People who have lost the right arm above the elbow need a hand that opens and closes on the signals of their remaining arm muscles, at a price that a charity clinic can pay. We want a complete above-elbow arm prosthesis: a socket for the stump, an elbow, a forearm, a wrist and a hand with separately moving fingers. The wearer carries bags, holds a cup, pinches small things, holds a key and eats. They have one sound hand for putting the arm on, setting it and changing its battery. A grip must stay shut if the power fails.

Each socket and forearm follows a scan of its wearer. The arm is worn all day, with sweat inside and light rain outside. The clinic washes whatever touches the skin.

| Target or limit | Value |
|---|---|
| Volume | 200 arms a year |
| Cost to make, without fitting | at most US$4,000 |
| Mass | at most 2.0 kg |
| Elbow axis to fingertip | at most 500 mm |
| Palm width, without thumb | at most 90 mm |
| Opening, thumb tip to palm or fingers | at least 75 mm |
| Open to shut, unloaded, on a low battery | at most 2 s |
| Grip of thumb against two fingers | at least 25 N |
| Load on one fingertip / on the thumb pad | 32 N / 40 N |
| Bag hooked in the fingers | 8 kg (80 N) |
| Elbow, held where it is set | 32 N m, at most 15° between places |
| Elbow bend | at least 130° |
| Muscle sensors (clinic stock) | two, 27 × 18 × 9.5 mm, 7.4 V |
| Harness webbing | 25 mm |
| Skin contact | ISO 10993 |

---

**What a bag does to the elbow**

I start with the largest load. A bag in the fingers hangs about 0.38 m from the elbow, so 80 N gives 30 N m. The arm's own weight adds 2 to 3 N m with the forearm level, so the lock needs some margin over the brief's 32 N m. Moving that with a motor is out of proportion. Even a 1 kg cup at 0.38 m needs 3.7 N m, about 24 times what one small hand motor gives (0.156 N m), and the elbow would still need a lock for the bag. With US$4,000 and 2.0 kg to spend, the motors go into the hand. The wearer sets elbow, wrist and upper-arm turn with the sound hand.

A friction brake at the elbow loses too. With two faces at 30 mm radius and a friction of 0.3, it needs 32 / (2 × 0.3 × 0.03) = 1,800 N of clamping, which no thumb releases. I choose a toothed steel sector fixed to the upper arm and a sprung bolt in the forearm. Eleven notches 11° apart give 0 to 110°. The tongue bears about 30 mm from the axle, so it carries 32 / 0.03 = 1,070 N. At its root, 3.8 mm thick and 7.4 mm wide, that bends it to about 430 MPa. Bolt and sector are therefore 42CrMo4, hardened to 45 and 34 HRC; the bolt then yields at about 1,300 MPa. A slide on the forearm draws the bolt 4.5 mm against a spring of 3 to 7 N.

The bolt runs in an aluminium block between two 2 mm stainless side bars, which hang on a 10 mm axle. The printed forearm is screwed to these metal parts. At the top, a 63 mm turntable is bonded and screwed into the socket. A disc spring of 1,000 N presses it between two sliding faces for about 8 N m of drag. A keyed thrust washer keeps that drag off the nut.

**Fingers that hold without current**

Separate fingers need separate drives. A 12 × 10 mm gear motor with its encoder is 32 mm long behind its face, and a finger's base segment has only 30 mm between joints, so the motors go into the palm. Four side by side at 19.5 mm pitch give a palm 78 mm wide. The thumb is thick enough to hold the fifth, of the same type. Buying one motor for all five drives helps the cost.

Each motor turns a 4 mm lead screw. The lead settles both speed and holding. At 1 mm the thread climbs 1 / (π × 3.5) = 0.09, below the friction of greased steel on bronze (0.10 to 0.16), so the screw locks itself. At 2 mm it climbs 0.18 and would run back. At 0.7 mm it holds, but on a 6 V battery the 8.5 mm stroke takes 2.4 s. With 1 mm it takes 1.65 s.

The bridges limit each motor to 1.5 A, which gives 0.156 N m. At 40% efficiency the screw pulls 2π × 0.4 × 0.156 / 0.001 = 390 N. A short link takes this to a 6 mm crank on the finger. A crossed link bends the middle joint 1.12 times as far as the knuckle.

The passive load is harder than the motor. Just off straight, the middle joint turns about 1.5 times as fast as the knuckle. There 32 N on the tip acts through 68 mm at the knuckle and, by way of the crossed link, another 1.5 × 38 mm. Over the crank's lever of 4.4 mm that is 32 × 125 / 4.4 = 910 N in the link. The link is hard stainless strip, and its eye has 3.8 mm² left beside the hole, so it sees about 240 MPa. A thrust bearing rated at 1,590 N static takes the pull into the chassis, and the gearbox sees none of it.

A knock on a finger's back would otherwise land on the locked screw. So the nut pushes its slider through a spring, and 4.4 mm of travel lets the finger fold and return. A straight finger rests its heel on a lip of its mount, so a push on the open hand also bypasses the drive.

**A thumb with no give**

The thumb is one rigid piece, so its nut works on a 9 mm arm through two bronze shoes in slotted steel cheeks. It gives 390 × 0.009 = 3.5 N m, or about 34 N at the pad. It has no spring, so a lean on its back reaches the motor's plate. That plate is 3 mm thick with four screws, where the fingers' plates are 2 mm with two. By hand, the thumb swings through 68° with four detents, from opposing two fingers to the key grip.

**Shells for 200 people**

Socket and forearm differ for each wearer, so a mould is pointless. I print them in PA12 from the scan, then sand and paint them. The hand's shells are the same on every arm, but 200 shots a year pay badly for moulds, so they are printed too. Printing also lets ribs, screw bosses and the battery tub grow from the shells. Where a joint works hard I put metal: turned rings at the wrist, milled aluminium for chassis, knuckles and finger bones, laser-cut strip for links and plates. Only the silicone skins, which need grip and stretch, get simple press moulds.

The inner socket is a separate 1.5 mm shell, sealed with skin-safe paint. It comes out for washing once the harness is unthreaded and three screws are undone. The sensors sit in its wall on ledges that take the stump's pressure. Slots 26 mm long take the harness.

**Power and leads through three joints**

The sensors want 7.4 V, so two 1,500 mAh lithium cells in series feed everything. The controller lets three motors squeeze at once: 3 × 1.5 + 0.2 = 4.7 A, under the pack's 5.5 A cut-off and the 6 A contacts. The pack hooks in by a toe and is freed by squeezing two latches between finger and thumb of one hand.

The wrist turns without end on a plain bush, with a click every 15°, so its five circuits pass through a slip-ring plug. The sensor leads go through the hollow stud of the turntable, then slide through a plastic bush in the lock block as the elbow bends. Under the battery the leads make one and a half turns at 10.5 mm radius. That keeps about 100 mm of lead in store, so that the hand can be drawn off to reach its plugs.

**Building and mending it**

Fingers and their drives are built on the chassis, which goes into the hand frame from the palm side and slides back. Palm cover, thumb, board and back cover follow. The elbow goes onto the outer socket before the inner one closes it, then come forearm, hand and battery. Two screws open the back of the hand, where motor leads unplug and each finger's mount screw can be reached. Three screws release the hand.

**Against the brief**

- Volume: met; no piece needs tooling beyond jigs and press moulds.
- Cost: not costed; the parts must still be priced against the US$4,000. Hand-set joints, one motor type and printed shells serve it.
- Mass: to be tested. My sum of the parts is about 1.78 kg.
- Elbow to fingertip: met, about 455 mm. Palm: met, 78 mm.
- Opening: met, about 85 mm at the thumb's tip.
- Closing: met, 1.65 s at 6 V for a finger and about the same for the thumb.
- Grip: met, about 34 N by the thumb's sum. The two fingers can give more.
- Fingertip, thumb and bag loads: to be tested. The lead screws (910 N on a 3 mm core, 130 MPa against a yield of at least 190 MPa) and bearings pass by calculation, but the printed frame must be proved.
- Elbow holding: 11° steps, met. 32 N m, to be tested: the lock passes, but the turntable's preload balances only 1,000 N × 23 mm = 23 N m of tilt, and its bush must take the rest. The pressure at the bush's edges has to be worked out, and the sliding faces widened if it is too high. The printed forearm must also be proved where the side bars are screwed to it.
- Elbow bend: missed, 110°. One degree more and the forearm's front edge meets the socket. A deeper cut-out would run toward the lock's slide, and as drawn the wearer leans toward the hand to eat. Before the clinic takes delivery, elbow, lock and forearm must be laid out anew for at least 130°.
- Sensors and webbing: met, by seats for 27 × 18 × 9.5 mm, the 7.4 V pack and 26 mm slots for 25 mm webbing. ISO 10993: to be tested on the sealed socket.
- Sweat and light rain: to be tested. The pack is closed and potted, but finger and elbow joints are open to water and grit, and the strap slots let sweat in to the sensor leads. The boards need a coating and the sensors' plugs a seal first, which the model doesn't have yet.
- Grip without power: met by the self-locking screws. A controller that opened the hand on a nearly empty battery, or to find its stops whenever power returns, would drop a hot cup. So a nearly empty battery stops only the closing, and a grip stays shut, even through a battery change, until the wearer signals it to open. That first opening also finds each digit's stop; until then the hand doesn't close any further.
- Opening without power: missed. The price of the self-locking screws is that a dead battery also can't open the hand, which could hold the wearer fast to a rail or keep someone's fingers crushed. So before anyone wears the arm, the finger drives need a release that the sound hand works without current and a hooked bag can't trip. Still to be worked out are where the drive parts, and how it lets go under the 910 N that a loaded fingertip puts in its link. The model has neither this release nor an elbow that bends past 110°.
- One-handed battery change: met by the two latches; how long they last is to be tested.
- A day's wear on the battery: not shown. At the 0.2 A allowed for the electronics, 1.5 Ah lasts 7.5 h before any grip. Their real draw, and the packs needed for a day, must be worked out.
- Putting on and setting with one hand: not shown. Wearers must try both with the harness, which isn't in the model.

design.py (build123d, millimetres) builds the pieces and their assembly, and ends with product, the parts list, where each made piece names the folder of its shop programs. Its other words: bodies: what moves as one, the first standing still; joins: how the copies of a body hold; joints: a tree, each at 0 in the pose drawn; stops: copies that meet at the end of a range; loops: pins that close a linkage; couples: gears, screws, belts and cables; followers: pushed along until they touch; springs: their two ends; cables: drawn only; order: each copy with the way it comes from, and how far; show: about six seconds of the product at work; stands: false if it is held, hung or bolted down; mounted: what a wall, door or bench holds; bends: pressed aside as the other moves; carries: the load of its use; yearly: how many are made in a year; spec: the ratings, loads, sizes and flows of such a product; drives: what moves each axis; tools: tool points with their payload. Part 1 of 5:

FILE: design.py
"""KalArm above-elbow myoelectric prosthesis: a five-motor right hand on a friction wrist, a locking elbow and a socket."""

import math
from bisect import bisect
from functools import cache
from itertools import accumulate

from build123d import *


# ================================================================ Sizes
# The arm lies palm up, fingers toward -x, thumb toward +y. Rows of a shell are (x, y0, y1, z0, z1, fullness, widest line).
WRIST_HEIGHT = 35.2
WRIST_TURN, WRIST_CANT = 27, 3  # the hand's turn on the forearm, and the slant at which the wrist ring is set in
WRIST_X, ELBOW_X = 3, 245  # the forearm's end and the elbow's axle
TAP = {1.6: (0.35, 1.25), 2: (0.4, 1.6), 2.5: (0.45, 2.05), 3: (0.5, 2.5), 4: (0.7, 3.3), 5: (0.8, 4.2), 6: (1, 5)}  # ISO coarse: pitch, tap drill
CLEAR = {1.6: 1.8, 2: 2.4, 2.5: 2.9, 3: 3.4, 4: 4.5, 5: 5.5, 6: 6.6}  # ISO 273 medium
SUNK_HEAD = 2.24  # ISO 10642 head over its thread
INSERT_D, INSERT_L = 4, 5  # M3 heat-set insert
PIN_GRIP = 0.02  # dowels are m6, and are pressed into holes from an undersize reamer
SCORE = (0.5, 0.3)  # width and depth of a fine line in a shell

# ---------------------------------------------------------------- Socket
SOCKET_ROWS = [(284.5, -34.5, 34.5, -34.5, 34.5, 2, 0), (293, -37, 37, -36, 36, 2, 0), (308, -42, 41, -39, 41, 2, 1), (326, -46, 47, -40, 49, 2, 4),
               (350, -47, 54, -40, 58, 2, 9), (385, -46, 61, -37, 68, 2, 15), (420, -44, 68, -34, 77, 2, 21),
               (450, -42, 76, -31, 85, 2, 28), (480, -42, 92, -29, 91, 2, 37), (510, -45, 110, -26, 95, 2, 44), (545, -47, 123, -21, 97, 2, 48),
               (585, -45, 129, -12, 99, 2, 50)]
SOCKET_WALL, LINER_GAP, LINER_WALL, LINER_RIM = 2, 3.5, 1.5, 3
LINER_END, LINER_DOME = 318, 32
LINER_RIBS, RIB_T, RIB_AT, RIB_PLAY = (338, 424), 2.5, (7.5, 15), 0.2  # four ribs lean the inner socket on the outer one
LINER_SCREWS = [((450, 17, -31), (0.08, 0, -1)), ((525, -5, -14.8), (0.14, -0.47, -0.87)), ((525, 85, -9.3), (-0.05, 0.57, -0.82))]
LINER_SCREW_SUNK, LINER_BOSS, LINER_INSERT_L = 0.3, 9, 3
VENT_AT, VENT_D = ((350, 3, -40), (0, -0.06, -1)), 12  # lets air and the donning sock out
TRIM_LINE = [(429, 110), (431, 82), (438, 70), (455, 57), (479, 44), (508, 38), (543, 33), (565, 18), (572, -5), (572, -40)]  # low at the armpit
BUMP_ROWS = [(-54, -26, 26, -30, 8, 2, -16), (0, -26, 26, -30, 8, 2, -16), (54, -26, 26, -30, 8, 2, -16)]
BUMP_DOME, BUMP_BLEND = 40, 15
ELECTRODES = [((373, 58.5, 21), (-0.22, 1, 0.1)), ((406, -48.5, 22), (0.03, -1, 0.05))]  # place on the skin and its normal: biceps, triceps
ELECTRODE_SEATS = [((365.5, 48.4, 19.2), (-0.24, 1, 0.2)), ((395.8, -37.2, 24.2), (0.02, -1, 0.17))]  # in the inner socket's wall
ELECTRODE, ELECTRODE_RIM, RIM_SQUEEZE = (27, 18, 9.5), 2, 0.4  # its soft rim seats it in the inner socket
RIM_Z, LEDGE_T, ELECTRODE_PLUG_Z = (-0.2, 2.4), 1.5, 6  # a ledge behind the rim takes the stump's pressure
ELECTRODE_BAY = (6, 6, 5.5)
SPIRAL_X, SPIRAL_R, SPIRAL_TURN, SPIRAL_STARTS = 318, (21, 35), 810, (220, 40)  # the electrode leads' spare length lies under the inner socket
STRAP_SLOT, STRAP_AT = (5, 26), [(550, 15), (550, 68)]  # for 25 mm harness webbing

# ---------------------------------------------------------------- Turntable and elbow, measured from the axle
BALL_R, BALL_WALL, BALL_TOP, BALL_FLAT = 34.5, 2, 39, 29
HUB_D, HUB_T, HUB_FACE = 64.8, 8, 38.5
STUD_D, STUD_JOURNAL, STUD_L, STUD_BORE = 21.96, 12.4, 15, 12  # the leads pass with their plugs on
STUD_THREAD, STUD_PITCH, STUD_END, STUD_KEYWAY, STUD_TAB = 20, 1, 25, (5, 8.2), (4, 8.5)  # keyway and MB 4 tab: width, radius
FRICTION_WASHER = (22.5, 46, 1)  # bore, outside, thickness
TURNTABLE_D, TURNTABLE_T, TURNTABLE_BORE = 63, 12, 25  # seat of a 22 x 25 wrapped bush
TURNTABLE_RANGE = (-170, 10)  # at 0 the forearm bends across the chest, at -90 straight ahead
TURN_STOP_R, TURN_STOP_D, TURN_STOP_DEEP = 26.5, 4, 4
TURNTABLE_SCREWS, TURNTABLE_SCREW_Z, TURNTABLE_SEAT = (119, 239, 359), 9, 36.4
THRUST_WASHER, DISC_SPRING = (20.2, 42, 2), (20.4, 40, 1, 1.4)  # DIN 2093 C 40 as pressed: 1000 N, which wear hardly changes
TAB_WASHER, STUD_NUT, NUT_NOTCH = (26, 36, 1), (32, 6), (4, 2)  # DIN 5406 MB 4 and DIN 981 KM 4
BALL_SCREW_X, BALL_SCREW_ANGLE = 34.5, 18
SECTOR_R, SECTOR_T, SECTOR_LOW = 32, 8, 22
NOTCHES, NOTCH_STEP, NOTCH_PLAY, LOCK_DROP = 11, 11, 0.05, 6  # the bolt's line runs so far under the axle
SECTOR_SCREW_Z, SECTOR_WINDOW = 17.5, (17.5, 10, -5, 85)  # window: radius, width, from and to angle
SECTOR_HOLES, SECTOR_HOLE_D, SECTOR_SLOT_X = [(14, -9), (14, 9)], 10, 6.5
FRONT_SCREW_X, CABLE_NOTCH = 22, (10, 5)
FRONT_SPACER = (6.2, 12, 2)  # takes the front screw's force, and pins the ball's wall to the sector
ELBOW_RANGE = (NOTCHES - 1) * NOTCH_STEP  # one degree more, and the forearm's front edge meets the socket's neck
AXLE_D, AXLE_L, AXLE_SEAT = 9.97, 60.4, 12  # runs in 10 x 12 plain bushes
AXLE_SPACER = (6.2, 11, 4)  # takes the screw's force through the forearm's wall
BAR_T, BAR_W, BAR_DOWEL, BAR_HOLE = 2, 18, 4, 4.1  # dowel and screw share the lock's moment
BLOCK_FACE, BLOCK_BEAM, BLOCK_L, BLOCK_BOSS, BLOCK_PIN_Z = 40, 16, 46, 14, 4.5
BLOCK_CRANK, LEAD_GUIDE, LEAD_WAY = 15, (-12.5, -4.5), 8  # the leads slide through a plastic bush in the block, so it can't close on them
BOLT_D, BOLT_L, BOLT_BORE, BOLT_ROOM = 9.96, 16, 10, 26
TONGUE_L, TONGUE_W, TONGUE_T, TONGUE_TIP, TONGUE_TAPER = 8.6, 7.4, 2.3, 28.6, 5  # greased flanks, which let go under load and still lock themselves
ROD_D, ROD_L, ROD_SEAT, ROD_PIN, ROD_THREAD = 6, 66, 8, 6, 8.5
LOCK_TRAVEL = 4.5
LOCK_SPRING = dict(wire=0.7, outer=9, active_coils=4, free_length=16.5)  # 3 N locked, 7 N drawn
SLIDE, SLIDE_SEAT, SLIDE_PIN, SLIDE_SLIT = (22, 13, 4.5), 33, (3, 45), (12, 2.2)
CORD_D = 2
# The two cords cross: for each, the mouth and way of its hole in the ball, then in the forearm
CORD_HOLES = [(((-2, 12 * side, 35), (-1, -0.3 * side, 0.6)), ((186, -9 * side, 39), (1, 0.3 * side, 0.6))) for side in (-1, 1)]
LEAD_D, LEAD_HOLE = 2.2, (-14, -24, 20)
OIL_HOLE, OIL_HOLE_D = (3.5, 7.5), 2  # beside the sector

# ---------------------------------------------------------------- Forearm
FOREARM_ROWS = [(-4, -26.5, 26.5, -26.5, 26.5, 2, 0), (14, -26.5, 26.5, -26.5, 26.5, 2, 0), (45, -27, 26, -27, 27, 2, 0),
                (75, -28, 27, -28, 28, 2.1, 0), (100, -29, 27, -29, 30, 2.2, 0), (122, -32, 28, -31, 32, 2.2, 0),
                (147, -36, 30, -35, 34, 2.2, 0), (172, -39, 34, -37, 36, 2.2, 0), (198, -40, 36, -38, 37, 2.2, 0),
                (225, -39, 37, -38, 38, 2.1, 0), (245, -37.5, 37.5, -37.5, 37.5, 2, 0), (264, -37.5, 37.5, -37.5, 37.5, 2, 0)]
FOREARM_WALL, FOREARM_END = 2.5, 255
ELBOW_OPENING = [(184, 44), (196, 28), (208, 25), (225, 13), (FOREARM_END, 9)]
BATTERY_AT, BATTERY_RISE = (35, 1, 31), 3
BATTERY_L, BATTERY_CAP, BATTERY_W, BATTERY_H, BATTERY_CROWN, BATTERY_WALL = 73, 10, 42, 24, 4, 1.5
CRADLE_PLAY, CRADLE_WALL, CRADLE_RIM, CRADLE_BLEND = 0.3, 2.5, 6, 4
TOE, BATTERY_TILT, BATTERY_BEVEL = (1.8, 16, 2.5), 8, (1.5, 10)  # it hooks under the wrist end's wall, so the pack fits one way only
LATCH_X, LATCH_Z, LATCH_T, LATCH_ROOM, LATCH_SLIT = (73.8, 80), (-22, -6), 1.3, 2.2, 0.5  # a leaf on each side of the cap, squeezed to free the pack
CATCH_Z, CATCH_BARB, SCALLOP = -13, 0.7, (14, -11, 4)
DRAINS, DRAIN_D = (8, 68), 3  # on the far side of the tub
CELL, CELL_X = (51.5, 34, 8), 28.5  # two 803450 pouch cells
GAUGE, GAUGE_BUTTON, GAUGE_LAMPS = (13, 30, 1.2), (4.5, 4), (7, 10, 13)
GAUGE_PIPE_D, GAUGE_PLAY = 1.2, 0.4  # light pipes and button have this play in the cap, and the potting fills it
GAUGE_MARK, GAUGE_MARK_Y = (0.8, 3.5, 1), -8  # a blind slot beside the button: width, length, floor under the crest
CONTACT, CONTACT_X = (6, 14, 4), 62
ROCKER_SWITCH_L = 21  # rim length, in front of the panel
ROCKER_SWITCH_W = 15  # rim width
ROCKER_SWITCH_RIM = 2  # rim thickness
ROCKER_SWITCH_CUT_L = 19.2  # cut-out length
ROCKER_SWITCH_CUT_W = 13  # cut-out width
ROCKER_SWITCH_PANEL_MIN = 0.8  # thinnest panel
ROCKER_SWITCH_PANEL_MAX = 2.5  # thickest panel
ROCKER_SWITCH_DEPTH = 12.5  # body depth behind the panel's front, without the tabs
ROCKER_SWITCH_TILT = 10  # tilt of the rocker to either side
ROCKER_SWITCH_TAB_W = 4.8  # width of the push-on tabs
ROCKER_SWITCH_TAB_L = 7.5  # length of the tabs
ROCKER_SWITCH_TABS = [[0, 0], [7, 0]]  # tabs' places, x and y
ROCKER_AT = ((165, 20.5, 25.4), (-0.1, 0.62, 0.78))
BUTTON_D, BUTTON_HEAD, BUTTON_AT = 12, 14, ((163, -27, 25.5), (-0.1, -0.64, 0.76))
CLIP_SCREWS = [((184, 27, 22.5), (-0.07, 0.76, 0.65)), ((124.5, 0, 31.5), (-0.09, 0, 1))]
CLIP_SEAT, CLIP_W, CLIP_EYE, CLIP_BORE, CLIP_MOUTH = 3.5, 5, 10, 4.8, 1.8  # leads snap into the eye
COIL_AT, COIL_R, COIL_L, COIL_TURN, COIL_EASE = (90, 0, -10), 10.5, 30, -540, 10  # the leads' service coil under the battery
COIL_STARTS = {"plus": -45, "button": 40, "minus": 100, "triceps": 155, "biceps": 235}  # each lead's angle in it

# ---------------------------------------------------------------- Wrist, measured from the forearm's end toward the elbow
RING_D, RING_L, RING_LINE = 52, 10, 2.5
RING_SPIGOT, RING_SPIGOT_L, RING_BORE = 45.35, 9, 28  # seat of a 25 x 28 flanged bush
LAMINATION_RING, GLUE_GAP = (45.4, 48, 16), 0.1  # bore, outside and length of the sleeve that is bonded into the forearm
WRIST_BUSH, FOREARM_LINE = (25, RING_BORE, 16.5, 35, 1.5), 3.5
RING_SCREWS, RING_SCREW_Z = (208, 298, 28), 4.5
COLLAR_D, COLLAR_L = 51, 7
WRIST_FLANGE, WRIST_FLANGE_Z, WRIST_PILOT, WRIST_PILOT_L = 46, -11.2, 38, 4
WRIST_JOURNAL, WRIST_END, WRIST_BORE, WRIST_SCREW_R, HEEL_SCREWS = 24.96, 14, 16, 13, (10, 100, 190, 280)
DETENTS, DETENT_R, DETENT_D, PLUNGERS, PLUNGER_GAP = 24, 19.8, 2, range(45, 360, 60), 0.3
WAVE_WASHER, WRIST_SHIM, CIRCLIP = (25.3, 35, 0.4, 1.2), 0.5, (23.9, 1.2, 1.3)  # DIN 471 25 x 1.2: groove, ring, slot
CARRIER_SCREWS, CARRIER_R, CARRIER_H, CARRIER_T, PLUG_FLANGE = (140, 320), 20, 5.5, 3, 3
WRIST_BOARD = (44.6, 28, 1)  # diameter, width, thickness
WRIST_SOCKETS = {"battery": (12, 0), "biceps": (12, 9.5), "triceps": (12, -9.5), "button": (4, -10.5)}

# ---------------------------------------------------------------- Palm
PALM_ROWS = [(-130, -38.5, 38.5, -27, 2, (5.2, 4), -11), (-108, -38.5, 38.5, -27, 2, (5.2, 4), -11), (-90, -39, 39, -28, 5, (4.6, 4), -10),
             (-72, -39, 39, -29, 11, (3.6, 4), -9), (-55, -39, 38, -29, 17, (3, 4), -8), (-42, -38, 36, -29, 21, (2.7, 3.6), -6),
             (-30, -33, 32, -28, 24, (2.3, 2.8), -3), (-21, -28, 28, -26.5, 25, 2.1, -1), (-13, -25.3, 25.3, -25.3, 25.3, 2, 0)]
PALM_WALL, SEAM = 1.8, 0.2
PALM_SEAM = [(-135, -3), (-110, -2), (-75, 2.5), (-44, 7.5), (-32, 12.5), (-25, 20.5), (-23, 32)]
COVER_CORNER, COVER_CORNER_R, HEEL_TONGUE_X = (-23.4, -1.2), 13, -42  # the palm cover's round corner; the frame reaches between it and the boot
PALM_VENT, PALM_VENT_D, FRAME_LINE = (-27.5, -8.5), 1, (-45, -12)  # the line along the frame's sides: its rear end and its height
HEEL_X, FLOOR_TOP, FLOOR_T, FLOOR_GAP, BACK_END = -22, -16.5, 2.5, 5, -26
PLATE_X, PLATE_SLANT, PLATE_T = -115.6, 12, 3.5
PLATE_SCREWS, PLATE_SCREW_Z, PLATE_WINDOW = (-19.5, 0, 19.5), -13, 9.5
CHASSIS_W, CHASSIS_TOP, CHASSIS_ROUND, CHASSIS_CORNER, DRIVE_WAY = 72.2, 0.4, 6, 3.2, 71.6
CHASSIS_NOSE = (18.3, -1.6)  # length and top of its front, which lies lower under the palm cover
BED_END, BED_W, BED_T = -77, 68.6, 1.2  # the floor is this much thicker under the chassis
VIA_RECESS, VIA_RECESS_AT = (4.5, 6), (-81, 11)  # in the bed, clear of the foremost bridge's heat vias
CHASSIS_SCREWS = [(-97, -19.5), (-84, -19.5), (-105, 19.5), (-96, 19.5)]
CHASSIS_POCKETS, POCKET_W, POCKET_DEEP = [(-95.5, -19.5, 28), (-101.5, 0, 24), (-105.5, 19.5, 24)], 5.6, 10.9  # x, y, length
COVER_SCREWS, COVER_BOSS, COVER_BOSS_SEAT = [(-101, 0), (-32, -12)], 7, 7.5
BOARD, BOARD_CORNER, BOARD_AT = (58, 46, 1), 2, (-67, 0, -20.5)  # its parts face the back cover
BOARD_HOLES = [(-25.5, -14), (-25.5, 14), (17, -9.5), (17, 9.5)]
BOARD_POST, BOARD_INSERT_SEAT = 6, (3, 4.5)  # for M2 x 3 heat-set inserts
MOTOR_PLUGS = [(-5.5, -1), (6, -1), (-4, 1), (9, 1), (-17, -1)]  # index, middle, ring, little, thumb: place along the board, and its edge
POWER_PLUG, SIGNAL_PLUG = -4, 5  # along its rear edge
LEAD_SLOT, LEAD_SLOT_Y, REAR_SLOT, REAR_SLOT_X = (9, 4.5), 29, (6.5, 13), -32  # the plugs pass through the floor beside the board
KEY_NOTCH = (6.4, 14)  # in the floor's front edge: a finger is unscrewed with only the back cover off

# ---------------------------------------------------------------- Fingers, measured from the knuckle; angles run from the fingertip's way toward the palm side
FINGERS = ["index", "middle", "ring", "little"]
FINGER_PITCH, KNUCKLE_Z = 19.5, -11
LONG_MOUNT, SHORT_MOUNT = 16.5, 13.5
MOUNTS = [LONG_MOUNT, LONG_MOUNT, SHORT_MOUNT, SHORT_MOUNT]
FINGER_BENDS, FINGER_RANGE = [10.5, 7.5, 8, 9], 90
LINK_T, LINK_SLOT, LINK_EYE, LINK_W, LINK_HOLE = 1.5, 2, 2.3, 3, 2.05
LUG, CHEEK, FORK_PLAY = 3, 2.5, 0.3
TONGUE = LINK_SLOT + 2 * LUG
FORK = TONGUE + 2 * FORK_PLAY
FINGER_W = FORK + 2 * CHEEK
KNUCKLE_R, MIDDLE_R, LUG_R, BASE_L = 8, 7, 4.3, 30
CRANK, ANCHOR, LEVER = (6, 45), (5.6, -45), (5, 61)  # pins of the drive link and of the crossed link: radius, angle
DRIVE_LINK, CROSSED_LINK, CROSSED_BOW = 13, 30, (1, -0.2)
PIN_D, PIVOT_BUSH = 2, (3, 4.5, 3)  # 3 x 4.5 x 3 wrapped bush
PIN_SEAT = PIN_D - PIN_GRIP
PIVOT_D, PIVOT_HEAD, PIVOT_HEAD_H, PIVOT_SUNK, PIVOT_SLOT, PIVOT_TURN = 2.97, 5.5, 1.3, 0.7, (1, 0.6), 30
PIVOT_SCREW_SEAT, PIVOT_SCREW_SUNK, PIVOT_SCREW_DEEP = 4.4, 1.2, 4.6  # an M2 screw closes the pivot on the far side
MOUNT_W, MOUNT_TOP, MOUNT_LOW, MOUNT_LIP, MOUNT_COLLAR, MOUNT_ROUND = 12.6, 10.3, -14, 7.5, 9, 4
LIP_FACE = [(-4, -2.6), (-MOUNT_LIP, -11)]  # a straight finger's heel stands on this slope
MOUNT_FORKS, NUT_WAY = [(5.6, -7), (MOUNT_COLLAR, 1)], 8.4  # back wall and floor of the fork, then of the crank's room
MOUNT_SCREW_Z, MOUNT_SCREW_DEEP, MOUNT_DOWEL, MOUNT_DOWEL_DEEP = -8.5, 5.5, (3.5, -3), 3.5
INSIDE_R, DISC_EDGE, HEAD_ROUND, HEAD_SLOPE, CRANK_EYE = 1.6, 0.5, 1.5, 25, 2.6
SHANK_TOP, SHANK_LOW, LINK_FLOOR = 4, -9.6, -7  # under the sleeve
BASE_ROWS = [(-27, -6.6, 6.6, -10.5, 5.5, (2.6, 4.5), -1.5), (-18, -6.6, 6.6, -11.2, 6, (2.6, 4.5), -1.5), (-5, -6.6, 6.6, -12.3, 6.5, (2.6, 4.5), -1.5)]
SLEEVE, SLEEVE_STRETCH = (-21, -8.5), 0.2
# Stations of the outer segment: (x, z, slant, half width, palm side, back side, fullness of each side)
TIP_STATIONS = [(-6, -1.5, 0, 6.2, 4.5, 8.2, 2.4, 4), (-11.5, -1.5, 2, 6.2, 4.5, 8.2, 2.4, 4), (-17, -0.5, 12, 6.7, 8, 8, 2.2, 3.4),
                (-22.5, 2.5, 20, 7.1, 9, 7.6, 2.1, 2.6), (-28, 5.2, 20, 6.5, 7.4, 6.4, 2, 2.2)]
TIP_DOME, TIP_START = 10.5, -8
OUTER_LUG_R, OUTER_SLOT = 6, ((-7.5, 2), (3, -3.5))  # the floor of the crossed link's slot passes through both points
BONE_PALM, BONE_BACK, BONE_TIP, BONE_TIP_R = [(-8.5, 1), (-14, 0.5)], [(-8, -6.5), (-15, -6)], (-30, 6), 2.5  # the bone in the fingertip
BONE_KEYS, BONE_KEY_D = [(-12, -2.8), (-17, -1.3), (-21.5, 1.2), (-26, 3.7)], 3  # the silicone runs through these holes

# ---------------------------------------------------------------- Lead-screw drive, five alike, measured ahead of the gearbox's face
MOTOR_W, MOTOR_H, MOTOR_GEARS, MOTOR_CAN, MOTOR_BACK, MOTOR_SHAFT, MOTOR_SHAFT_L, MOTOR_SCREWS = 12, 10, 9, 15, 32, 3, 10, 9  # N20 face
MOTOR_STALL, MOTOR_STALL_AMPS, MOTOR_IDLE_AMPS, MOTOR_RPM = 0.167, 1.6, 0.1, 380  # N m and A on 6 V; rpm on 7.4 V
MOTOR_AMPS, SCREW_EFFICIENCY = 1.5, 0.4  # the bridge's limit; a greased screw's share
VOLTS, PEAK_AMPS = 7.4, 3 * MOTOR_AMPS + 0.2  # three motors at most draw their full current together
# At the bridge's limit, and at a quarter of the stall current, which such a motor bears for good
MOTOR_PEAK, MOTOR_RATED = (MOTOR_STALL * (amps - MOTOR_IDLE_AMPS) / (MOTOR_STALL_AMPS - MOTOR_IDLE_AMPS) for amps in (MOTOR_AMPS, MOTOR_STALL_AMPS / 4))
MOTOR_PLATE_T, MOTOR_PLATE_W, MOTOR_PLATE_SCREWS, MOTOR_PLATE_END = 2, 12.8, (3.3, 7.4), 9.8
DRIVE_Z, MOTOR_X = 4.5, 52.5  # from the knuckle
SCREW_D, SCREW_LEAD, SCREW_CORE, SCREW_HUB, SCREW_END, SET_SCREW_Z = 4, 1, 3, 9, 32.5, 5.7
SCREW_NOSE, SCREW_PLAY = (5.6, 1.8), 0.15  # diameter and length; it bears on the motor plate when a digit is pushed from behind
BEARING_BORE, BEARING_D, BEARING_W, BEARING_Z = 6, 12, 4.5, 7.5  # thrust ball bearing F6-12M: C0 1590 N, against 900 N from 32 N on a fingertip
BEARING_SEAT, JOURNAL, SCREW_BLANK, KEY_WAY = 12.1, 5.98, 3.97, 2  # a key reaches the set screw from outside
GUIDE_D, NUT_D, NUT_L, NUT_PIN, NUT_SLOT, SCREW_WAY = 8, 7.96, 26, 23, 6, 4.2
THUMB_NUT_L, THUMB_NUT_THREAD = 27, (1.5, 9.5)  # its thread stays on the screw from stop to stop
FINGER_NUT, NUT_CHAMFER = (7.9, 5.5, 4), 0.6  # diameter, across its flats, length
SLIDER_WALL, SLIDER_WINDOW, SLIDER_CORNER, SLIDER_POCKET = 2.5, 5.6, 1, 3.8
FINGER_GIVE = 4.4  # a knock on its back folds a straight finger by 47 degrees
FINGER_SPRING = dict(wire=0.5, outer=5.4, active_coils=4, free_length=11)  # 4 N at rest, 10 N folded

# ---------------------------------------------------------------- Thumb, measured from its swing axis
THUMB_SWING_AT, THUMB_LEAN, THUMB_SWING = (17, 10), 20, 68
THUMB_PIVOT, THUMB_SLOPE, THUMB_ARM, THUMB_FOOT = (-38, 26.5), 21, 9, 39.5
THUMB_OPEN, THUMB_SHUT = 32, 18
THUMB_ROWS = [(-140, -8, 8, 29.5, 45, (3.2, 2.4), 38), (-125, -9.5, 9.5, 27.5, 47, (3.2, 2.4), 38), (-110, -10.5, 10.5, 27.5, 49, (3.2, 2.4), 39),
              (-98, -11, 11, 26.5, 50.5, (3, 2.8), 39), (-93, -11, 11, 24.5, 49.5, 2.8, 37), (-80, -11.5, 11.5, 20.5, 45.5, 2.8, 33),
              (-48, -11.5, 11.5, 9, 36, 2.8, 23)]
THUMB_DOME, THUMB_END, THUMB_SCREW_Z, THUMB_SEAM = 7, (12, 25), 18.5, -14
RIBBON_WAY = (8.8, 6.6)  # from the drive's axis, and its width
PAD_LINE = [(-137, 50), (-136, 39), (-130, 34), (-118, 31.3), (-102, 29.2)]
PAD_KEYS, PAD_KEY = [(-128, 37.5), (-117, 35.5)], (3, 6.5, 5.5)  # x, z of their floors; mouth, floor, depth
HOUSING_W, HOUSING_END, HOUSING_PALM, HOUSING_BACK, HOUSING_BOSS = 11.6, 46, 5.8, MOTOR_PLATE_END, 4.5
HEAD_W, HEAD_END, HEAD_CHIN = 14, 25, (9, 17)  # the housing's head, round the bearing and the plate's four screws
THUMB_PLATE_T = 3
THUMB_MOTOR_Z = MOTOR_PLATE_T - THUMB_PLATE_T  # the thicker plate sets the thumb's motor back
HEAD_CHAMFERS = (2.2, (HEAD_W - HOUSING_W) / 2)  # palm side, back
SHOE, SHOE_T, SHOE_CORNER, SHOE_PLAY, SHOE_SPARE = (6.5, 6), 3, 1.2, 0.1, 0.2  # along and across its slot; the slot's end stops the thumb both ways
THUMB_PIN_D, THUMB_BUSH = 4, (4, 5.5, 4)  # 4 x 5.5 x 4 wrapped bush
SWING_BLOCK, SWING_X, SWING_D, SWING_FAN = (14.5, 12, 18), -34.5, 6, 10
SWING_SCREW, SWING_SEAT = (25, 9.5), 1.5  # ISO 7379: shoulder and thread; it is tightened onto its seat
SWING_SPRINGS, SWING_SPRING = 4, (6.2, 12.5, 0.5, 0.6)  # DIN 2093 B 12.5 in series, as pressed: 280 N over 1 mm
SWING_WASHER, SLEEVE_D, SWING_PLAY = (6.1, 11.6, 1), 8, 0.5  # the friction washer; the sleeve that presses the block onto it
SWING_DETENTS, SWING_DETENT_R = (0, THUMB_LEAN, 44, THUMB_SWING), 8  # against two fingers, against the index, half way, key grip
THUMB_CHEEK_T, CHEEK_HOLE, CHEEK_SCREWS = 2, 2.6, [(-3.2, 5.8), (-11.3, 5.8)]
POST_W, POST_FRONT, POST_REAR, POST_FOOT, POST_TOP, POST_RAIL = 12, 3, 10, 7, 6, 2
POST_GAP = SWING_PLAY + SWING_BLOCK[0] + SWING_WASHER[2]
PLINTH, PLINTH_X, PLINTH_Y = 4, -52.5, 7.5  # the floor is this much thicker under the post and along both walls
SILL_Y, SILL_X, BUTTRESS = 32, (-70, -85), (-55, 29, -4)  # the buttress makes up for the wall that the boot takes away
GUNWALE = (-72, -0.5, 5)  # from x, from z, thickness: the rim of the little finger's wall, which a load on the fingers pulls hardest
POST_SCREWS, SWING_STOP_R, SWING_STOP_DEEP = (-46, -37), 6.8, 4.5
# Boot rings from the palm up: (x, z, half length, half width, rise toward the wrist, rise toward the outside)
BOOT_RINGS = [(-52, -4, 32, 18.5, 5, 0), (-52, 3, 32, 18.5, 3, 0), (-53.5, 10.5, 36, 20, 5, 3), (-52, 16, 28.5, 16, 9, 9),
              (-52.5, 21.5, 29.5, 20, 14, 14), (-52, 26, 21, 10, 14, 14)]
BOOT_ROOM = [(-52, -5, 30.5, 17, 5, 0), (-52, 3, 30.4, 17, 3, 0), (-53.3, 10.4, 33, 18, 5, 3), (-51.8, 16, 25.8, 13.8, 9, 9),
             (-52.5, 21, 26.8, 17, 14, 14), (-52.5, 24.4, 19, 8, 14, 14)]
BOOT_BEAD, BOOT_COLLAR = (-53.5, 32.5, 20.3, 2), 1.6  # x, half length, half width, height: it catches under a collar of the palm
MOUND_RINGS, MOUND_RISE = [(-62, -6, -21, 45, 27), (-52, 0, 0.8, 33.2, 19.7)], 4  # the palm rises to the boot: x, y, z, half length, half width
HOOD_ROWS = [(0, -12.7, 12.7, -13.2, 13.2, 2.8, 0), (15, -12.9, 12.9, -13.6, 13.6, 2.8, 0), (30, -13.3, 13.3, -15, 14.5, 2.8, 0), (48, -13, 13, -15, 14.5, 2.8, 0)]
HOOD_GRIP = [(0, -12.1, 12.1, -12.6, 12.6, 2.8, 0), *HOOD_ROWS[1:]]  # its mouth is stretched over the thumb
HOOD_AT, HOOD_SLOPE, HOOD_DOME, BOOT_WALL, BOOT_SQUEEZE = (-76, 31.8), 17, 9, 1.2, 0.3


# ================================================================ Lofts and other common shapes
def sin(degrees):
    return math.sin(math.radians(degrees))


def cos(degrees):
    return math.cos(math.radians(degrees))


def tan(degrees):
    return math.tan(math.radians(degrees))


def polar(radius, degrees):
    return radius * cos(degrees), radius * sin(degrees)


def section(x, y0, y1, z0, z1, n, mid):
    """The outline across X at x: y0 to y1 wide at height mid, z0 to z1 high. n (above, below): 2 an ellipse, 3 full, 6 nearly square."""
    y, half, edges = (y0 + y1) / 2, (y1 - y0) / 2, []
    for high, power in zip((z1 - mid, z0 - mid), n):
        turns = [k * math.pi / 400 for k in range(401)]
        rise = [abs(math.sin(t)) ** (2 / power) if 0 < k < 400 else 0 for k, t in enumerate(turns)]
        fine = [Vector(x, y + half * math.copysign(abs(math.cos(t)) ** (2 / power), math.cos(t)), mid + high * r) for t, r in zip(turns, rise)]
        run = [0, *accumulate((b - a).length for a, b in zip(fine, fine[1:]))]
        spots = [(bisect(run, s := run[-1] * k / 12) - 1, s) for k in range(1, 12)]
        points = [fine[0], *(fine[i] + (fine[i + 1] - fine[i]) * ((s - run[i]) / (run[i + 1] - run[i])) for i, s in spots), fine[-1]]
        ways = [Vector(0, 0, way * high).normalized() * (run[-1] / 12) for way in (1, -1)]
        edges.append(Edge.make_spline(points, ways, parameters=list(range(13)), scale=False))
    return Wire(edges)


def dome(row, depth):
    """Rows that close an end over depth."""
    x, y0, y1, z0, z1, above, below, mid = row
    y = (y0 + y1) / 2
    return [(x + depth * (1 - math.sqrt(1 - f * f)), y + (y0 - y) * f, y + (y1 - y) * f, mid + (z0 - mid) * f, mid + (z1 - mid) * f, above, below, mid)
            for f in (0.12, 0.2, 0.3, 0.4, 0.5, 0.6, 0.7, 0.8, 0.87, 0.93, 0.97, 0.99, 1)]


def even(rows, steps, count):
    """Rows at even steps, on curves that pass through the given ones and never overshoot them."""
    rates = [[(v - u) / h for u, v in zip(a, b)] for a, b, h in zip(rows, rows[1:], steps)]
    slopes = [rates[0], *([2 * p * q / (p + q) if p * q > 0 else 0 for p, q in zip(a, b)] for a, b in zip(rates, rates[1:])), rates[-1]]
    out = []
    for i in range(count):
        s, k = i * sum(steps) / (count - 1), 0
        while k < len(steps) - 1 and s > steps[k]:
            s, k = s - steps[k], k + 1
        t, h = s / steps[k], steps[k]
        out.append([(1 + 2 * t) * (1 - t) ** 2 * a + t * (1 - t) ** 2 * h * p + t * t * (3 - 2 * t) * b + t * t * (t - 1) * h * q
                    for a, b, p, q in zip(rows[k], rows[k + 1], slopes[k], slopes[k + 1])])
    return out


def body(rows, wall=0.0, start=0, end=0, count=22):
    """A smooth solid along X through rows. start, end: the depth of a dome that closes that end. With wall: the room inside, which runs past an open end."""
    rows = [(*r[:5], *(r[5] if isinstance(r[5], tuple) else (r[5], r[5])), r[6]) for r in rows]
    near = [(rows[max(k - 1, 0)], rows[min(k + 1, len(rows) - 1)]) for k in range(len(rows))]
    rows = [(r[0], *(r[i] + wall * math.hypot(1, (b[i] - a[i]) / (b[0] - a[0])) * (1 if i % 2 else -1) for i in range(1, 5)), *r[5:]) for r, (a, b) in zip(rows, near)]
    for way, depth in ((1, start), (-1, end)):
        first, *rest = rows[::way]
        first = (first[0] + way * (wall if depth else -bool(wall)), *first[1:])
        rows = ((dome(first, way * max(depth - wall, 1)) if depth else [first]) + rest)[::way]
    steps = [math.hypot(b[0] - a[0], max(abs(v - u) for u, v in zip(a[1:5], b[1:5]))) for a, b in zip(rows, rows[1:])]
    return Solid.make_loft([section(*r[:5], r[5:7], r[7]) for r in even(rows, steps, count)])


def bellows(rings):
    """A smooth stack of slanted ovals."""
    steps = [math.hypot(b[1] - a[1], (b[2] - a[2] + b[3] - a[3]) / 2) for a, b in zip(rings, rings[1:])]
    return Solid.make_loft([Pos(x, 0, z) * Rot(lean, -rise, 0) * Wire([Edge.make_ellipse(a, b)]) for x, z, a, b, rise, lean in even(rings, steps, 26)])


def bent(stations, depth):
    """A smooth solid round a bent line, closed by a dome of that depth."""
    x, z, slant, half, above, below, *full = stations[-1]
    tip = [(x - s * cos(slant), z + s * sin(slant), slant, half * f, above * f, below * f, *full)
           for f in (0.95, 0.85, 0.7, 0.5, 0.3, 0.12) for s in [depth * math.sqrt(1 - f * f)]]
    rows = stations + tip
    steps = [math.hypot(b[0] - a[0], b[1] - a[1], b[3] - a[3]) for a, b in zip(rows, rows[1:])]
    return Solid.make_loft([Pos(x, 0, z) * Rot(0, slant, 0) * section(0, -half, half, -below, above, full, 0)
                            for x, z, slant, half, above, below, *full in even(rows, steps, 20)])


def facing(at, way, across=None):
    """A place whose z points along way."""
    return Plane(origin=at, x_dir=across, z_dir=way).location


def on_skin(at, normal):
    """A place on a shell, with x along the arm."""
    return facing(at, normal, Vector(1, 0, 0).project_to_plane(Plane((0, 0, 0), z_dir=normal)))


def radial(radius, angle, z):
    """A place on a cylinder about z, facing outward."""
    return Rot(0, 0, angle) * Pos(radius, 0, z) * Rot(0, 90, 0)


def pinned(radius, angle):
    """(x, z) of a pin at that angle from -x toward +z."""
    return -radius * cos(angle), radius * sin(angle)


def turned(*profile):
    """A solid about z from its half section, (radius, z)."""
    with BuildPart() as piece:
        with BuildSketch(Plane.XZ):
            with BuildLine():
                Polyline(*profile, close=True)
            make_face()
        revolve(axis=Axis.Z)
    return piece.part


def outline(*corners):
    """A face through corners, in either sense."""
    face = Face(Wire.make_polygon(corners))
    return face if face.normal_at().Z > 0 else -face


def beyond(line, *corners):
    """All that lies to one side of a curve in the side view; corners close the region."""
    with BuildPart() as region:
        with BuildSketch(Plane.XZ):
            with BuildLine():
                Spline(*line)
                Polyline(line[-1], *corners, line[0])
            make_face()
        extrude(amount=150, both=True)
    return region.part


def slab(x, y, z):
    """A box between the ends given for each axis."""
    return Solid.make_box(x[1] - x[0], y[1] - y[0], z[1] - z[0], Plane((x[0], y[0], z[0])))


def cut(tool, *places):
    """Takes the tool out of the piece under way, at each place."""
    add([place * tool for place in places or [Location()]], mode=Mode.SUBTRACT)


def hole(d, depth, mouth=0.0, point=False):
    """A hole down from z = 0. mouth: the diameter of its 90 degree countersink; point: it ends in a drill's cone."""
    r, m = d / 2, max(mouth, d) / 2
    return turned((0, 0), (m, 0), *([(r, r - m)] if m > r else []), (r, -depth), (0, -depth - 0.6 * r * point))


def tap_drill_depth(d, depth):
    return round(depth + 2 * TAP[d][0], 1)


def tapped(d, depth):
    """A blind tapped hole with the rest of its tap drill."""
    r, core, end = d / 2, TAP[d][1] / 2, tap_drill_depth(d, depth)
    return turned((0, 0), (r, 0), (r, -depth), (core, -depth), (core, -end), (0, -end - 0.6 * core))


def stepped(head, above, d, depth):
    """A screw's way: room for its head above z = 0, for its shank below."""
    return turned((0, above), (head / 2, above), (head / 2, 0), (d / 2, 0), (d / 2, -depth), (0, -depth))


def sunk(d, depth, above=4):
    """The way of a countersunk screw whose head is flush with z = 0."""
    head, r = SUNK_HEAD * d / 2, CLEAR[d] / 2
    return turned((0, above), (head, above), (head, 0), (r, r - head), (r, -depth), (0, -depth))


UP = (Align.CENTER, Align.CENTER, Align.MIN)
DOWN = (Align.CENTER, Align.CENTER, Align.MAX)
ALL = (-700, 700)

# ================================================================ Where the limbs lie
HAND = Pos(0, 0, WRIST_HEIGHT)
FORE = HAND * Rot(WRIST_TURN, 0, 0) * Rot(0, 0, WRIST_CANT)
ELBOW = FORE * Pos(ELBOW_X, 0, 0)
TOWARD_SHOULDER = facing((0, 0, 0), (1, 0, 0), (0, 1, 0))  # for round pieces on the arm's axis
TOWARD_HAND = facing((0, 0, 0), (-1, 0, 0), (0, 1, 0))
SIDE_VIEW = Plane.XZ.location  # for flat pieces that stand on edge
WRIST_IN_HAND = Pos(WRIST_X, 0, 0) * TOWARD_SHOULDER
WRIST = HAND * WRIST_IN_HAND
HUB_IN_ELBOW = Pos(HUB_FACE, 0, 0) * TOWARD_SHOULDER
TURNTABLE_IN_ELBOW = HUB_IN_ELBOW * Pos(0, 0, FRICTION_WASHER[2])
BATTERY_IN_FORE = Pos(*BATTERY_AT) * Rot(0, -BATTERY_RISE, 0)
PLATE_IN_HAND = facing((PLATE_X, 0, 0), (-cos(PLATE_SLANT), -sin(PLATE_SLANT), 0), (sin(PLATE_SLANT), -cos(PLATE_SLANT), 0))  # its rear face; y is the hand's z
THUMB_IN_HAND = Pos(0, *THUMB_SWING_AT) * Rot(-THUMB_LEAN, 0, 0)
THUMB = HAND * THUMB_IN_HAND
DRIVE_IN_THUMB = facing((THUMB_PIVOT[0], 0, THUMB_PIVOT[1]), (cos(THUMB_SLOPE), 0, -sin(THUMB_SLOPE)), (0, 1, 0)) * Pos(0, -THUMB_ARM, -THUMB_FOOT)
THUMB_PIN_Z = THUMB_FOOT - THUMB_ARM * tan((THUMB_OPEN - THUMB_SHUT) / 2)
FINGER_Y = [FINGER_PITCH * (1.5 - k) for k in range(4)]
KNUCKLE_X = [PLATE_X - PLATE_T / cos(PLATE_SLANT) - y * tan(PLATE_SLANT) - mount for y, mount in zip(FINGER_Y, MOUNTS)]
KNUCKLES = [Pos(x, y, KNUCKLE_Z) for x, y in zip(KNUCKLE_X, FINGER_Y)]
DRIVES = [knuckle * Pos(MOTOR_X, 0, DRIVE_Z) * TOWARD_HAND for knuckle in KNUCKLES]


def four_bar(bend):
    """A finger at that knuckle angle: (x, z) of its crank pin, nut pin, middle pivot and lever pin, and the outer segment's angle."""
    crank, middle, anchor = pinned(CRANK[0], CRANK[1] + bend), pinned(BASE_L, bend), pinned(*ANCHOR)
    nut = (crank[0] + math.sqrt(DRIVE_LINK**2 - (crank[1] - DRIVE_Z) ** 2), DRIVE_Z)
    span = math.dist(middle, anchor)
    toward = math.degrees(math.atan2(anchor[1] - middle[1], middle[0] - anchor[0])) % 360
    lever = toward - math.degrees(math.acos((span**2 + LEVER[0] ** 2 - CROSSED_LINK**2) / (2 * span * LEVER[0])))
    return crank, nut, middle, tuple(m + p for m, p in zip(middle, pinned(LEVER[0], lever))), lever - LEVER[1]


# ================================================================ Standard parts
def shank(d, length, top=0):
    return [(d / 2, top), (d / 2, 0.1 * d - length), (0.4 * d, -length), (0, -length)]


def socket_screw(profile, key, depth):
    with BuildPart() as screw:
        add(turned(*profile))
        with BuildSketch(Plane.XY.offset(profile[0][1])):
            RegularPolygon(key / 2, 6, major_radius=False)
        extrude(amount=-depth, mode=Mode.SUBTRACT)
    return screw.part


@cache
def make_cap_screw(d, length):  # ISO 4762
    head, key = {1.6: (3, 1.5), 2: (3.8, 1.5), 3: (5.5, 2.5)}[d]
    return socket_screw([(0, d), (head / 2 - 0.1 * d, d), (head / 2, 0.9 * d), (head / 2, 0), *shank(d, length)], key, 0.55 * d)


@cache
def make_button_screw(d, length):  # ISO 7380
    head, high, key = {2.5: (4.7, 1.4, 1.5), 3: (5.7, 1.65, 2), 6: (10.5, 3.3, 4)}[d]
    with BuildPart() as screw:
        with BuildSketch(Plane.XZ):
            with BuildLine():
                Polyline((0.2 * head, high), (0, high), *shank(d, length)[::-1], (head / 2, 0), (head / 2, 0.15 * high))
                RadiusArc((head / 2, 0.15 * high), (0.2 * head, high), -0.6 * head)
            make_face()
        revolve(axis=Axis.Z)
        with BuildSketch(Plane.XY.offset(high)):
            RegularPolygon(key / 2, 6, major_radius=False)
        extrude(amount=-0.6 * high, mode=Mode.SUBTRACT)
    return screw.part


@cache
def make_countersunk_screw(d, length):  # ISO 10642
    head = SUNK_HEAD * d / 2
    return socket_screw([(0, 0), (head, 0), *shank(d, length, d / 2 - head)], {3: 2, 4: 2.5, 5: 3}[d], 0.44 * d)


@cache
def make_set_screw(d, length):  # ISO 4026
    return socket_screw([(0, 0), *shank(d, length)], d / 2, 0.39 * length)


@cache
def make_pan_screw(d, length):  # ISO 7045, and the like with a thread for plastics
    head, high = {2: (4, 1.6), 2.2: (4.2, 1.8), 6: (12, 4.6)}[d]
    with BuildPart() as screw:
        with BuildSketch(Plane.XZ):
            with BuildLine():
                Polyline((0.3 * head, high), (0, high), *shank(d, length)[::-1], (head / 2, 0), (head / 2, 0.45 * high))
                RadiusArc((head / 2, 0.45 * high), (0.3 * head, high), -0.3 * head)
            make_face()
        revolve(axis=Axis.Z)
        with BuildSketch(Plane.XY.offset(high)):  # cross recess
            Rectangle(0.55 * head, 0.12 * head)
            Rectangle(0.12 * head, 0.55 * head)
        extrude(amount=-0.55 * high, mode=Mode.SUBTRACT)
    return screw.part


@cache
def make_nut(d, flats, high):
    with BuildPart() as nut:
        with BuildSketch():
            RegularPolygon(flats / 2, 6, major_radius=False)
            Circle(d / 2, mode=Mode.SUBTRACT)
        extrude(amount=high)
    return nut.part


@cache
def make_ring(bore, outside, high):  # washers and shims
    return turned((bore / 2, 0), (outside / 2, 0), (outside / 2, high), (bore / 2, high))


@cache
def make_insert(d, length):
    return turned((d / 2, 0), (d / 2 + 0.5, 0), (d / 2 + 0.5, -length), (d / 2, -length))


@cache
def make_dowel(d, length):  # ISO 2338 and ISO 8734
    with BuildPart() as pin:
        Cylinder(d / 2, length, align=UP)
        chamfer(pin.edges().filter_by(GeomType.CIRCLE), 0.1 * d)
    return pin.part

@cache
def make_wrapped_bush(bore, outside, length):
    r, lead = outside / 2, 0.15
    return turned((bore / 2, 0), (r - lead, 0), (r, 3 * lead), (r, length - 3 * lead), (r - lead, length), (bore / 2, length))


@cache
def make_flanged_bush(bore, outside, length, flange, t):
    r = outside / 2
    return turned((bore / 2, t), (flange / 2, t), (flange / 2, 0), (r, 0), (r, t - length + 0.8), (r - 0.4, t - length), (bore / 2, t - length))


@cache
def make_bearing_inner():  # shaft washer, with the caged balls
    r, balls = BEARING_D / 2 - 0.1, (BEARING_BORE + BEARING_D) / 4
    return turned((BEARING_BORE / 2, 0), (r, 0), (r, 1.3), (balls + 1, 1.3), (balls + 1, BEARING_W - 1.3), (balls - 1, BEARING_W - 1.3), (balls - 1, 1.3), (BEARING_BORE / 2, 1.3))


@cache
def make_bearing_outer():  # housing washer
    bore, r = BEARING_BORE / 2 + 0.1, BEARING_D / 2
    return turned((bore, BEARING_W - 1.3), (r, BEARING_W - 1.3), (r, BEARING_W), (bore, BEARING_W))


@cache
def make_disc_spring(bore, outside, t, high):  # as pressed
    return turned((outside / 2, 0), (outside / 2, t), (bore / 2, high), (bore / 2, high - t))


def tabbed_bore(d, tab):
    with BuildSketch() as bore:
        Circle(d / 2)
        with Locations((STUD_TAB[1], 0)):
            Rectangle(d, tab, align=(Align.MIN, Align.CENTER), mode=Mode.SUBTRACT)
    return bore.sketch.face()


def make_tab_washer():  # MB 4, with one tab bent into the nut
    ring, outside, t = TAB_WASHER
    floor = STUD_NUT[0] / 2 - NUT_NOTCH[1]
    with BuildPart() as washer:
        with BuildSketch():
            Circle(ring / 2)
            with PolarLocations(outside / 4, 11):
                Rectangle(outside / 2, NUT_NOTCH[0] - 0.2)
            add(tabbed_bore(STUD_THREAD + 0.1, STUD_TAB[0] - 0.1), mode=Mode.SUBTRACT)
        extrude(amount=t)
        cut(slab((floor + 0.1, outside), (-2, 2), (0, t)))
        add(slab((floor + 0.1, floor + 0.1 + t), (0.1 - NUT_NOTCH[0] / 2, NUT_NOTCH[0] / 2 - 0.1), (0, 4)))
    return washer.part


def make_stud_nut():  # KM 4
    (d, high), (wide, deep) = STUD_NUT, NUT_NOTCH
    with BuildPart() as nut:
        add(turned((STUD_THREAD / 2, 0), (TAB_WASHER[0] / 2, 0), (d / 2, 1.7), (d / 2, high), (STUD_THREAD / 2, high)))
        with PolarLocations(d / 2, 4):
            Box(2 * deep, wide, 2 * high, mode=Mode.SUBTRACT)
    return nut.part


def make_wave_washer():  # at its working height
    bore, outside, t, high = WAVE_WASHER
    rims = [Edge.make_spline([(*polar(d / 2, a), (high - t) / 2 * (1 + cos(3 * a))) for a in range(0, 360, 10)], periodic=True) for d in (bore, outside)]
    with BuildPart() as washer:
        extrude(Face.make_surface_from_curves(*rims), amount=t, dir=(0, 0, 1))
    return washer.part


def make_circlip():
    r = CIRCLIP[0] / 2
    with BuildPart() as ring:
        with BuildSketch():
            with Locations((0, 0.6)):
                Circle(r + 2.4)
            with Locations((0, -0.6 * r)):
                Rectangle(12.2, r, align=(Align.CENTER, Align.MAX))  # lugs
            Circle(r + 4.4, mode=Mode.INTERSECT)
            Circle(r, mode=Mode.SUBTRACT)
            Rectangle(4.2, 2 * r, align=(Align.CENTER, Align.MAX), mode=Mode.SUBTRACT)
            with Locations((-4.1, -r - 1.8), (4.1, -r - 1.8)):
                Circle(1, mode=Mode.SUBTRACT)
        extrude(amount=CIRCLIP[1])
    return ring.part


def make_shoulder_screw():  # ISO 7379 6 x 25, M5
    length, threaded = SWING_SCREW
    return socket_screw([(0, length + 4.5), (5, length + 4.5), (5, length), (SWING_D / 2 - 0.015, length), (SWING_D / 2 - 0.015, 0), (1.9, 0), (1.9, -2.4),
                         *shank(5, threaded, -2.4)], 3, 2.4)


@cache
def make_plunger_body():  # M4 x 9
    with BuildPart() as plunger:
        add(turned((0, -9), (1.7, -9), (2, -8.7), (2, -0.3), (1.7, 0), (1.25, 0), (1.25, -0.15), (1.3, -0.15), (1.3, -5.5), (0, -5.5)))
        cut(slab((-2, 2), (-0.3, 0.3), (-9, -8.3)))
    return plunger.part


@cache
def make_plunger_ball():
    with BuildPart() as ball:
        with Locations((0, 0, 0.8 - 1.25)):
            Sphere(1.25)
    return ball.part


# ================================================================ Bought units
@cache
def make_gear_motor():
    end = -MOTOR_GEARS - MOTOR_CAN
    with BuildPart() as motor:
        Box(MOTOR_W, MOTOR_H, 1.5, align=DOWN)  # gearbox plates
        with Locations((0, 0, 1 - MOTOR_GEARS)):
            Box(MOTOR_W, MOTOR_H, 1, align=DOWN)
        with Locations((4.9, -3.9, -0.5), (-4.9, 3.9, -0.5)):
            Cylinder(1, MOTOR_GEARS - 1, align=DOWN)  # posts
        with Locations((-1.8, -1.8, 0.8 - MOTOR_GEARS)):
            Cylinder(2.9, 3.2, align=UP)  # middle gears
        Cylinder(2, 0.8, align=UP)  # pilot
        Cylinder(MOTOR_SHAFT / 2 + 0.03, 4, mode=Mode.SUBTRACT)
        with GridLocations(MOTOR_SCREWS, 0, 2, 1):
            Cylinder(0.8, 4, mode=Mode.SUBTRACT)
        with BuildSketch(Plane.XY.offset(-MOTOR_GEARS)):
            Circle(MOTOR_W / 2)
            Rectangle(MOTOR_W + 1, MOTOR_H, mode=Mode.INTERSECT)
        extrude(amount=-MOTOR_CAN)
        with Locations((0, 0, end)):
            Cylinder(2.5, 1, align=DOWN)  # rear bearing
            Cylinder(0.5, 6, align=DOWN)
        with Locations((-4, 0, end), (4, 0, end)):
            Box(0.4, 1.8, 3, align=DOWN)  # terminals
        with Locations((0, 0, end - 2)):
            Box(MOTOR_W, MOTOR_H, 1, align=DOWN)  # Hall encoder
        with Locations((0, 0, -MOTOR_BACK)):
            Cylinder(3.8, 3, align=UP)  # its magnet
    return motor.part


@cache
def make_motor_shaft():
    with BuildPart() as shaft:
        with Locations((0, 0, -4.5)):
            Cylinder(MOTOR_SHAFT / 2, MOTOR_SHAFT_L + 4.5, align=UP)
            Cylinder(3.6, 2.8, align=UP)  # last gear
        cut(slab((-2, 2), (1, 2), (1, MOTOR_SHAFT_L)))  # flat
    return shaft.part


@cache
def make_cell():
    with BuildPart() as cell:
        Box(CELL[0] - 4.5, *CELL[1:], align=UP)
        fillet(cell.edges().filter_by(Axis.X), 2.4)
        add(slab((CELL[0] / 2 - 2.25, CELL[0] / 2 + 2.25), (-14, 14), (2.4, 5.6)))  # sealed edge with the tabs
    return cell.part


def make_gauge():
    """Protection and charge gauge module; it stands across the pack, with its button and lamps on top."""
    high, wide, t = GAUGE
    with BuildPart() as module:
        Box(t, wide - 1, high, align=DOWN)
        add(slab((-t / 2 - 1.5, 0), (-11, 11), (-12, -5)))  # switching transistors
        add(slab((-2.5, 2.5), (-4, 14.5), (-3, 0)))  # lamp strip and button housing
        with Locations((0, -1, 0)):
            Box(*GAUGE_BUTTON, 5.1, align=UP)
        for y in GAUGE_LAMPS:  # light pipes, flush with the cap's crown
            with Locations((0, y, 0)):
                Cylinder(GAUGE_PIPE_D / 2, 5 - BATTERY_CROWN * (2 * y / BATTERY_W) ** 2, align=UP)
    return module.part


def make_contact(sprung):
    """One half of a two-pole spring-pin connector; the halves meet at z = 0."""
    with BuildPart() as half:
        Box(*CONTACT, align=DOWN)
        with Locations((0, -3.5, -CONTACT[2]), (0, 3.5, -CONTACT[2])):
            Cylinder(0.8 if sprung else 0.6, 2, align=DOWN)  # solder cups
    return half.part


def make_rocker_switch_housing():
    with BuildPart() as housing:
        with Locations((0, 0, ROCKER_SWITCH_RIM / 2)):
            Box(ROCKER_SWITCH_L, ROCKER_SWITCH_W, ROCKER_SWITCH_RIM)
        fillet(housing.edges().filter_by(Axis.Z), 1)
        chamfer(housing.faces().sort_by(Axis.Z)[-1].edges(), 0.5)
        with Locations((0, 0, -ROCKER_SWITCH_DEPTH / 2)):
            Box(ROCKER_SWITCH_CUT_L - 0.3, ROCKER_SWITCH_CUT_W - 0.3, ROCKER_SWITCH_DEPTH)
        with BuildSketch(Plane.XZ):  # snap wedges at both ends; their slopes take every panel thickness
            end = ROCKER_SWITCH_CUT_L / 2 - 0.2
            Polygon((end, -ROCKER_SWITCH_PANEL_MIN), (end + 0.75, -ROCKER_SWITCH_PANEL_MAX - 0.4), (end, -ROCKER_SWITCH_DEPTH * 0.65), align=None)
            mirror(about=Plane.YZ)
        extrude(amount=ROCKER_SWITCH_CUT_W * 0.22, both=True)
        with Locations((0, 0, -2.5 - ROCKER_SWITCH_L / 10)):  # well for the rocker
            Box(ROCKER_SWITCH_CUT_L - 2.3, ROCKER_SWITCH_CUT_W - 1.7, ROCKER_SWITCH_L, align=(Align.CENTER, Align.CENTER, Align.MIN), mode=Mode.SUBTRACT)
        with Locations(Location((0, 0, ROCKER_SWITCH_RIM / 2), (90, 0, 0))):
            Cylinder(0.65, ROCKER_SWITCH_CUT_W - 0.8, mode=Mode.SUBTRACT)  # the rocker's pivots snap in here
        with Locations(*[(x, y, -ROCKER_SWITCH_DEPTH - ROCKER_SWITCH_TAB_L / 2) for x, y in ROCKER_SWITCH_TABS]):
            Box(0.8, ROCKER_SWITCH_TAB_W, ROCKER_SWITCH_TAB_L)
        with Locations(*[Location((x, y, -ROCKER_SWITCH_DEPTH - ROCKER_SWITCH_TAB_L * 0.6), (0, 90, 0)) for x, y in ROCKER_SWITCH_TABS]):
            Cylinder(ROCKER_SWITCH_TAB_W / 7, 2, mode=Mode.SUBTRACT)
    return housing.part


def make_rocker_switch_rocker():
    r, slope = ROCKER_SWITCH_CUT_L / 2 - 1.3, math.tan(math.radians(ROCKER_SWITCH_TILT))
    top = ROCKER_SWITCH_RIM / 2 + 0.3  # height of the V's bottom above the pivot
    with BuildPart() as level:
        with BuildSketch(Plane.XZ):
            Circle(r)
            Polygon((0, top), (r, top + r * slope), (r, -2), (-r, -2), (-r, top + r * slope), align=None, mode=Mode.INTERSECT)
        extrude(amount=ROCKER_SWITCH_CUT_W / 2 - 1, both=True)
        with Locations(Location((0, 0, 0), (90, 0, 0))):
            Cylinder(0.6, ROCKER_SWITCH_CUT_W - 0.9)
        with BuildSketch(Plane(Location((0.55 * r, 0, top + 0.55 * r * slope), (0, -ROCKER_SWITCH_TILT, 0)))):
            Rectangle(r * 0.4, 0.6)  # I: on
        extrude(amount=-0.2, mode=Mode.SUBTRACT)
        with BuildSketch(Plane(Location((-0.55 * r, 0, top + 0.55 * r * slope), (0, ROCKER_SWITCH_TILT, 0)))):
            Circle(r * 0.2)  # O: off
            Circle(r * 0.2 - 0.5, mode=Mode.SUBTRACT)
        extrude(amount=-0.2, mode=Mode.SUBTRACT)
    with BuildPart() as rocker:
        with Locations(Location((0, 0, ROCKER_SWITCH_RIM / 2), (0, -ROCKER_SWITCH_TILT, 0))):
            add(level.part)
    return rocker.part


def make_push_button():
    with BuildPart() as button:
        r = BUTTON_HEAD / 2
        add(turned((0, 1.5), (r - 0.8, 1.5), (r, 0.7), (r, 0), (BUTTON_D / 2, 0), (BUTTON_D / 2, -9), (5, -9), (5, -13), (0, -13)))
        Cylinder(4.5, 2.6, align=UP)
        fillet(button.edges().sort_by(Axis.Z)[-1], 0.9)
        with Locations((-2.5, 0, -13), (2.5, 0, -13)):
            Box(0.5, 2.2, 4, align=DOWN)  # tabs
    return button.part


@cache
def make_electrode():
    with BuildPart() as electrode:
        with BuildSketch():
            RectangleRounded(*ELECTRODE[:2], 4)
        extrude(amount=ELECTRODE[2])
        with GridLocations(9, 0, 3, 1):
            Box(4, 12, 0.6, align=DOWN)  # skin contacts
        with Locations((5, 0, ELECTRODE[2])):
            Cylinder(2.5, 0.6, align=UP)  # gain dial
        with Locations((-ELECTRODE[0] / 2, 0, ELECTRODE[2])):  # the plug lies in this bay, and passes the window with it
            Box(*ELECTRODE_BAY, align=(Align.MIN, Align.CENTER, Align.MAX), mode=Mode.SUBTRACT)
    return electrode.part


def electrode_outline(grow):
    return RectangleRounded(ELECTRODE[0] + 2 * grow, ELECTRODE[1] + 2 * grow, 4 + grow, mode=Mode.PRIVATE)


@cache
def make_electrode_rim():
    with BuildPart() as rim:
        with BuildSketch(Plane.XY.offset(RIM_Z[0])):
            add(electrode_outline(ELECTRODE_RIM))
            add(electrode_outline(0), mode=Mode.SUBTRACT)
        extrude(amount=RIM_Z[1] - RIM_Z[0])
    return rim.part


def make_coaxial_socket():
    z, r = -RING_L - COLLAR_L - WRIST_PILOT_L, WRIST_BORE / 2 - 0.05
    return turned((0, z), (r + 1.5, z), (r + 1.5, z + 1.5), (r, z + 1.5), (r, 2), (4.05, 2), (4.05, -6), (2.55, -6), (2.55, -14), (0, -14))


def make_coaxial_plug():
    """Its five tails are soldered into the wrist board."""
    return turned((0, -13), (2, -13), (2.5, -12.5), (2.5, -5), (3.5, -5), (4, -4.5), (4, 3), (6, 3), (6, CARRIER_TOP), (9, CARRIER_TOP),
                  (9, CARRIER_TOP + PLUG_FLANGE), (0, CARRIER_TOP + PLUG_FLANGE))


# ================================================================ Lead-screw drive
SCREW_START, JOURNAL_END = MOTOR_PLATE_T + SCREW_PLAY, BEARING_Z + BEARING_W - 0.4
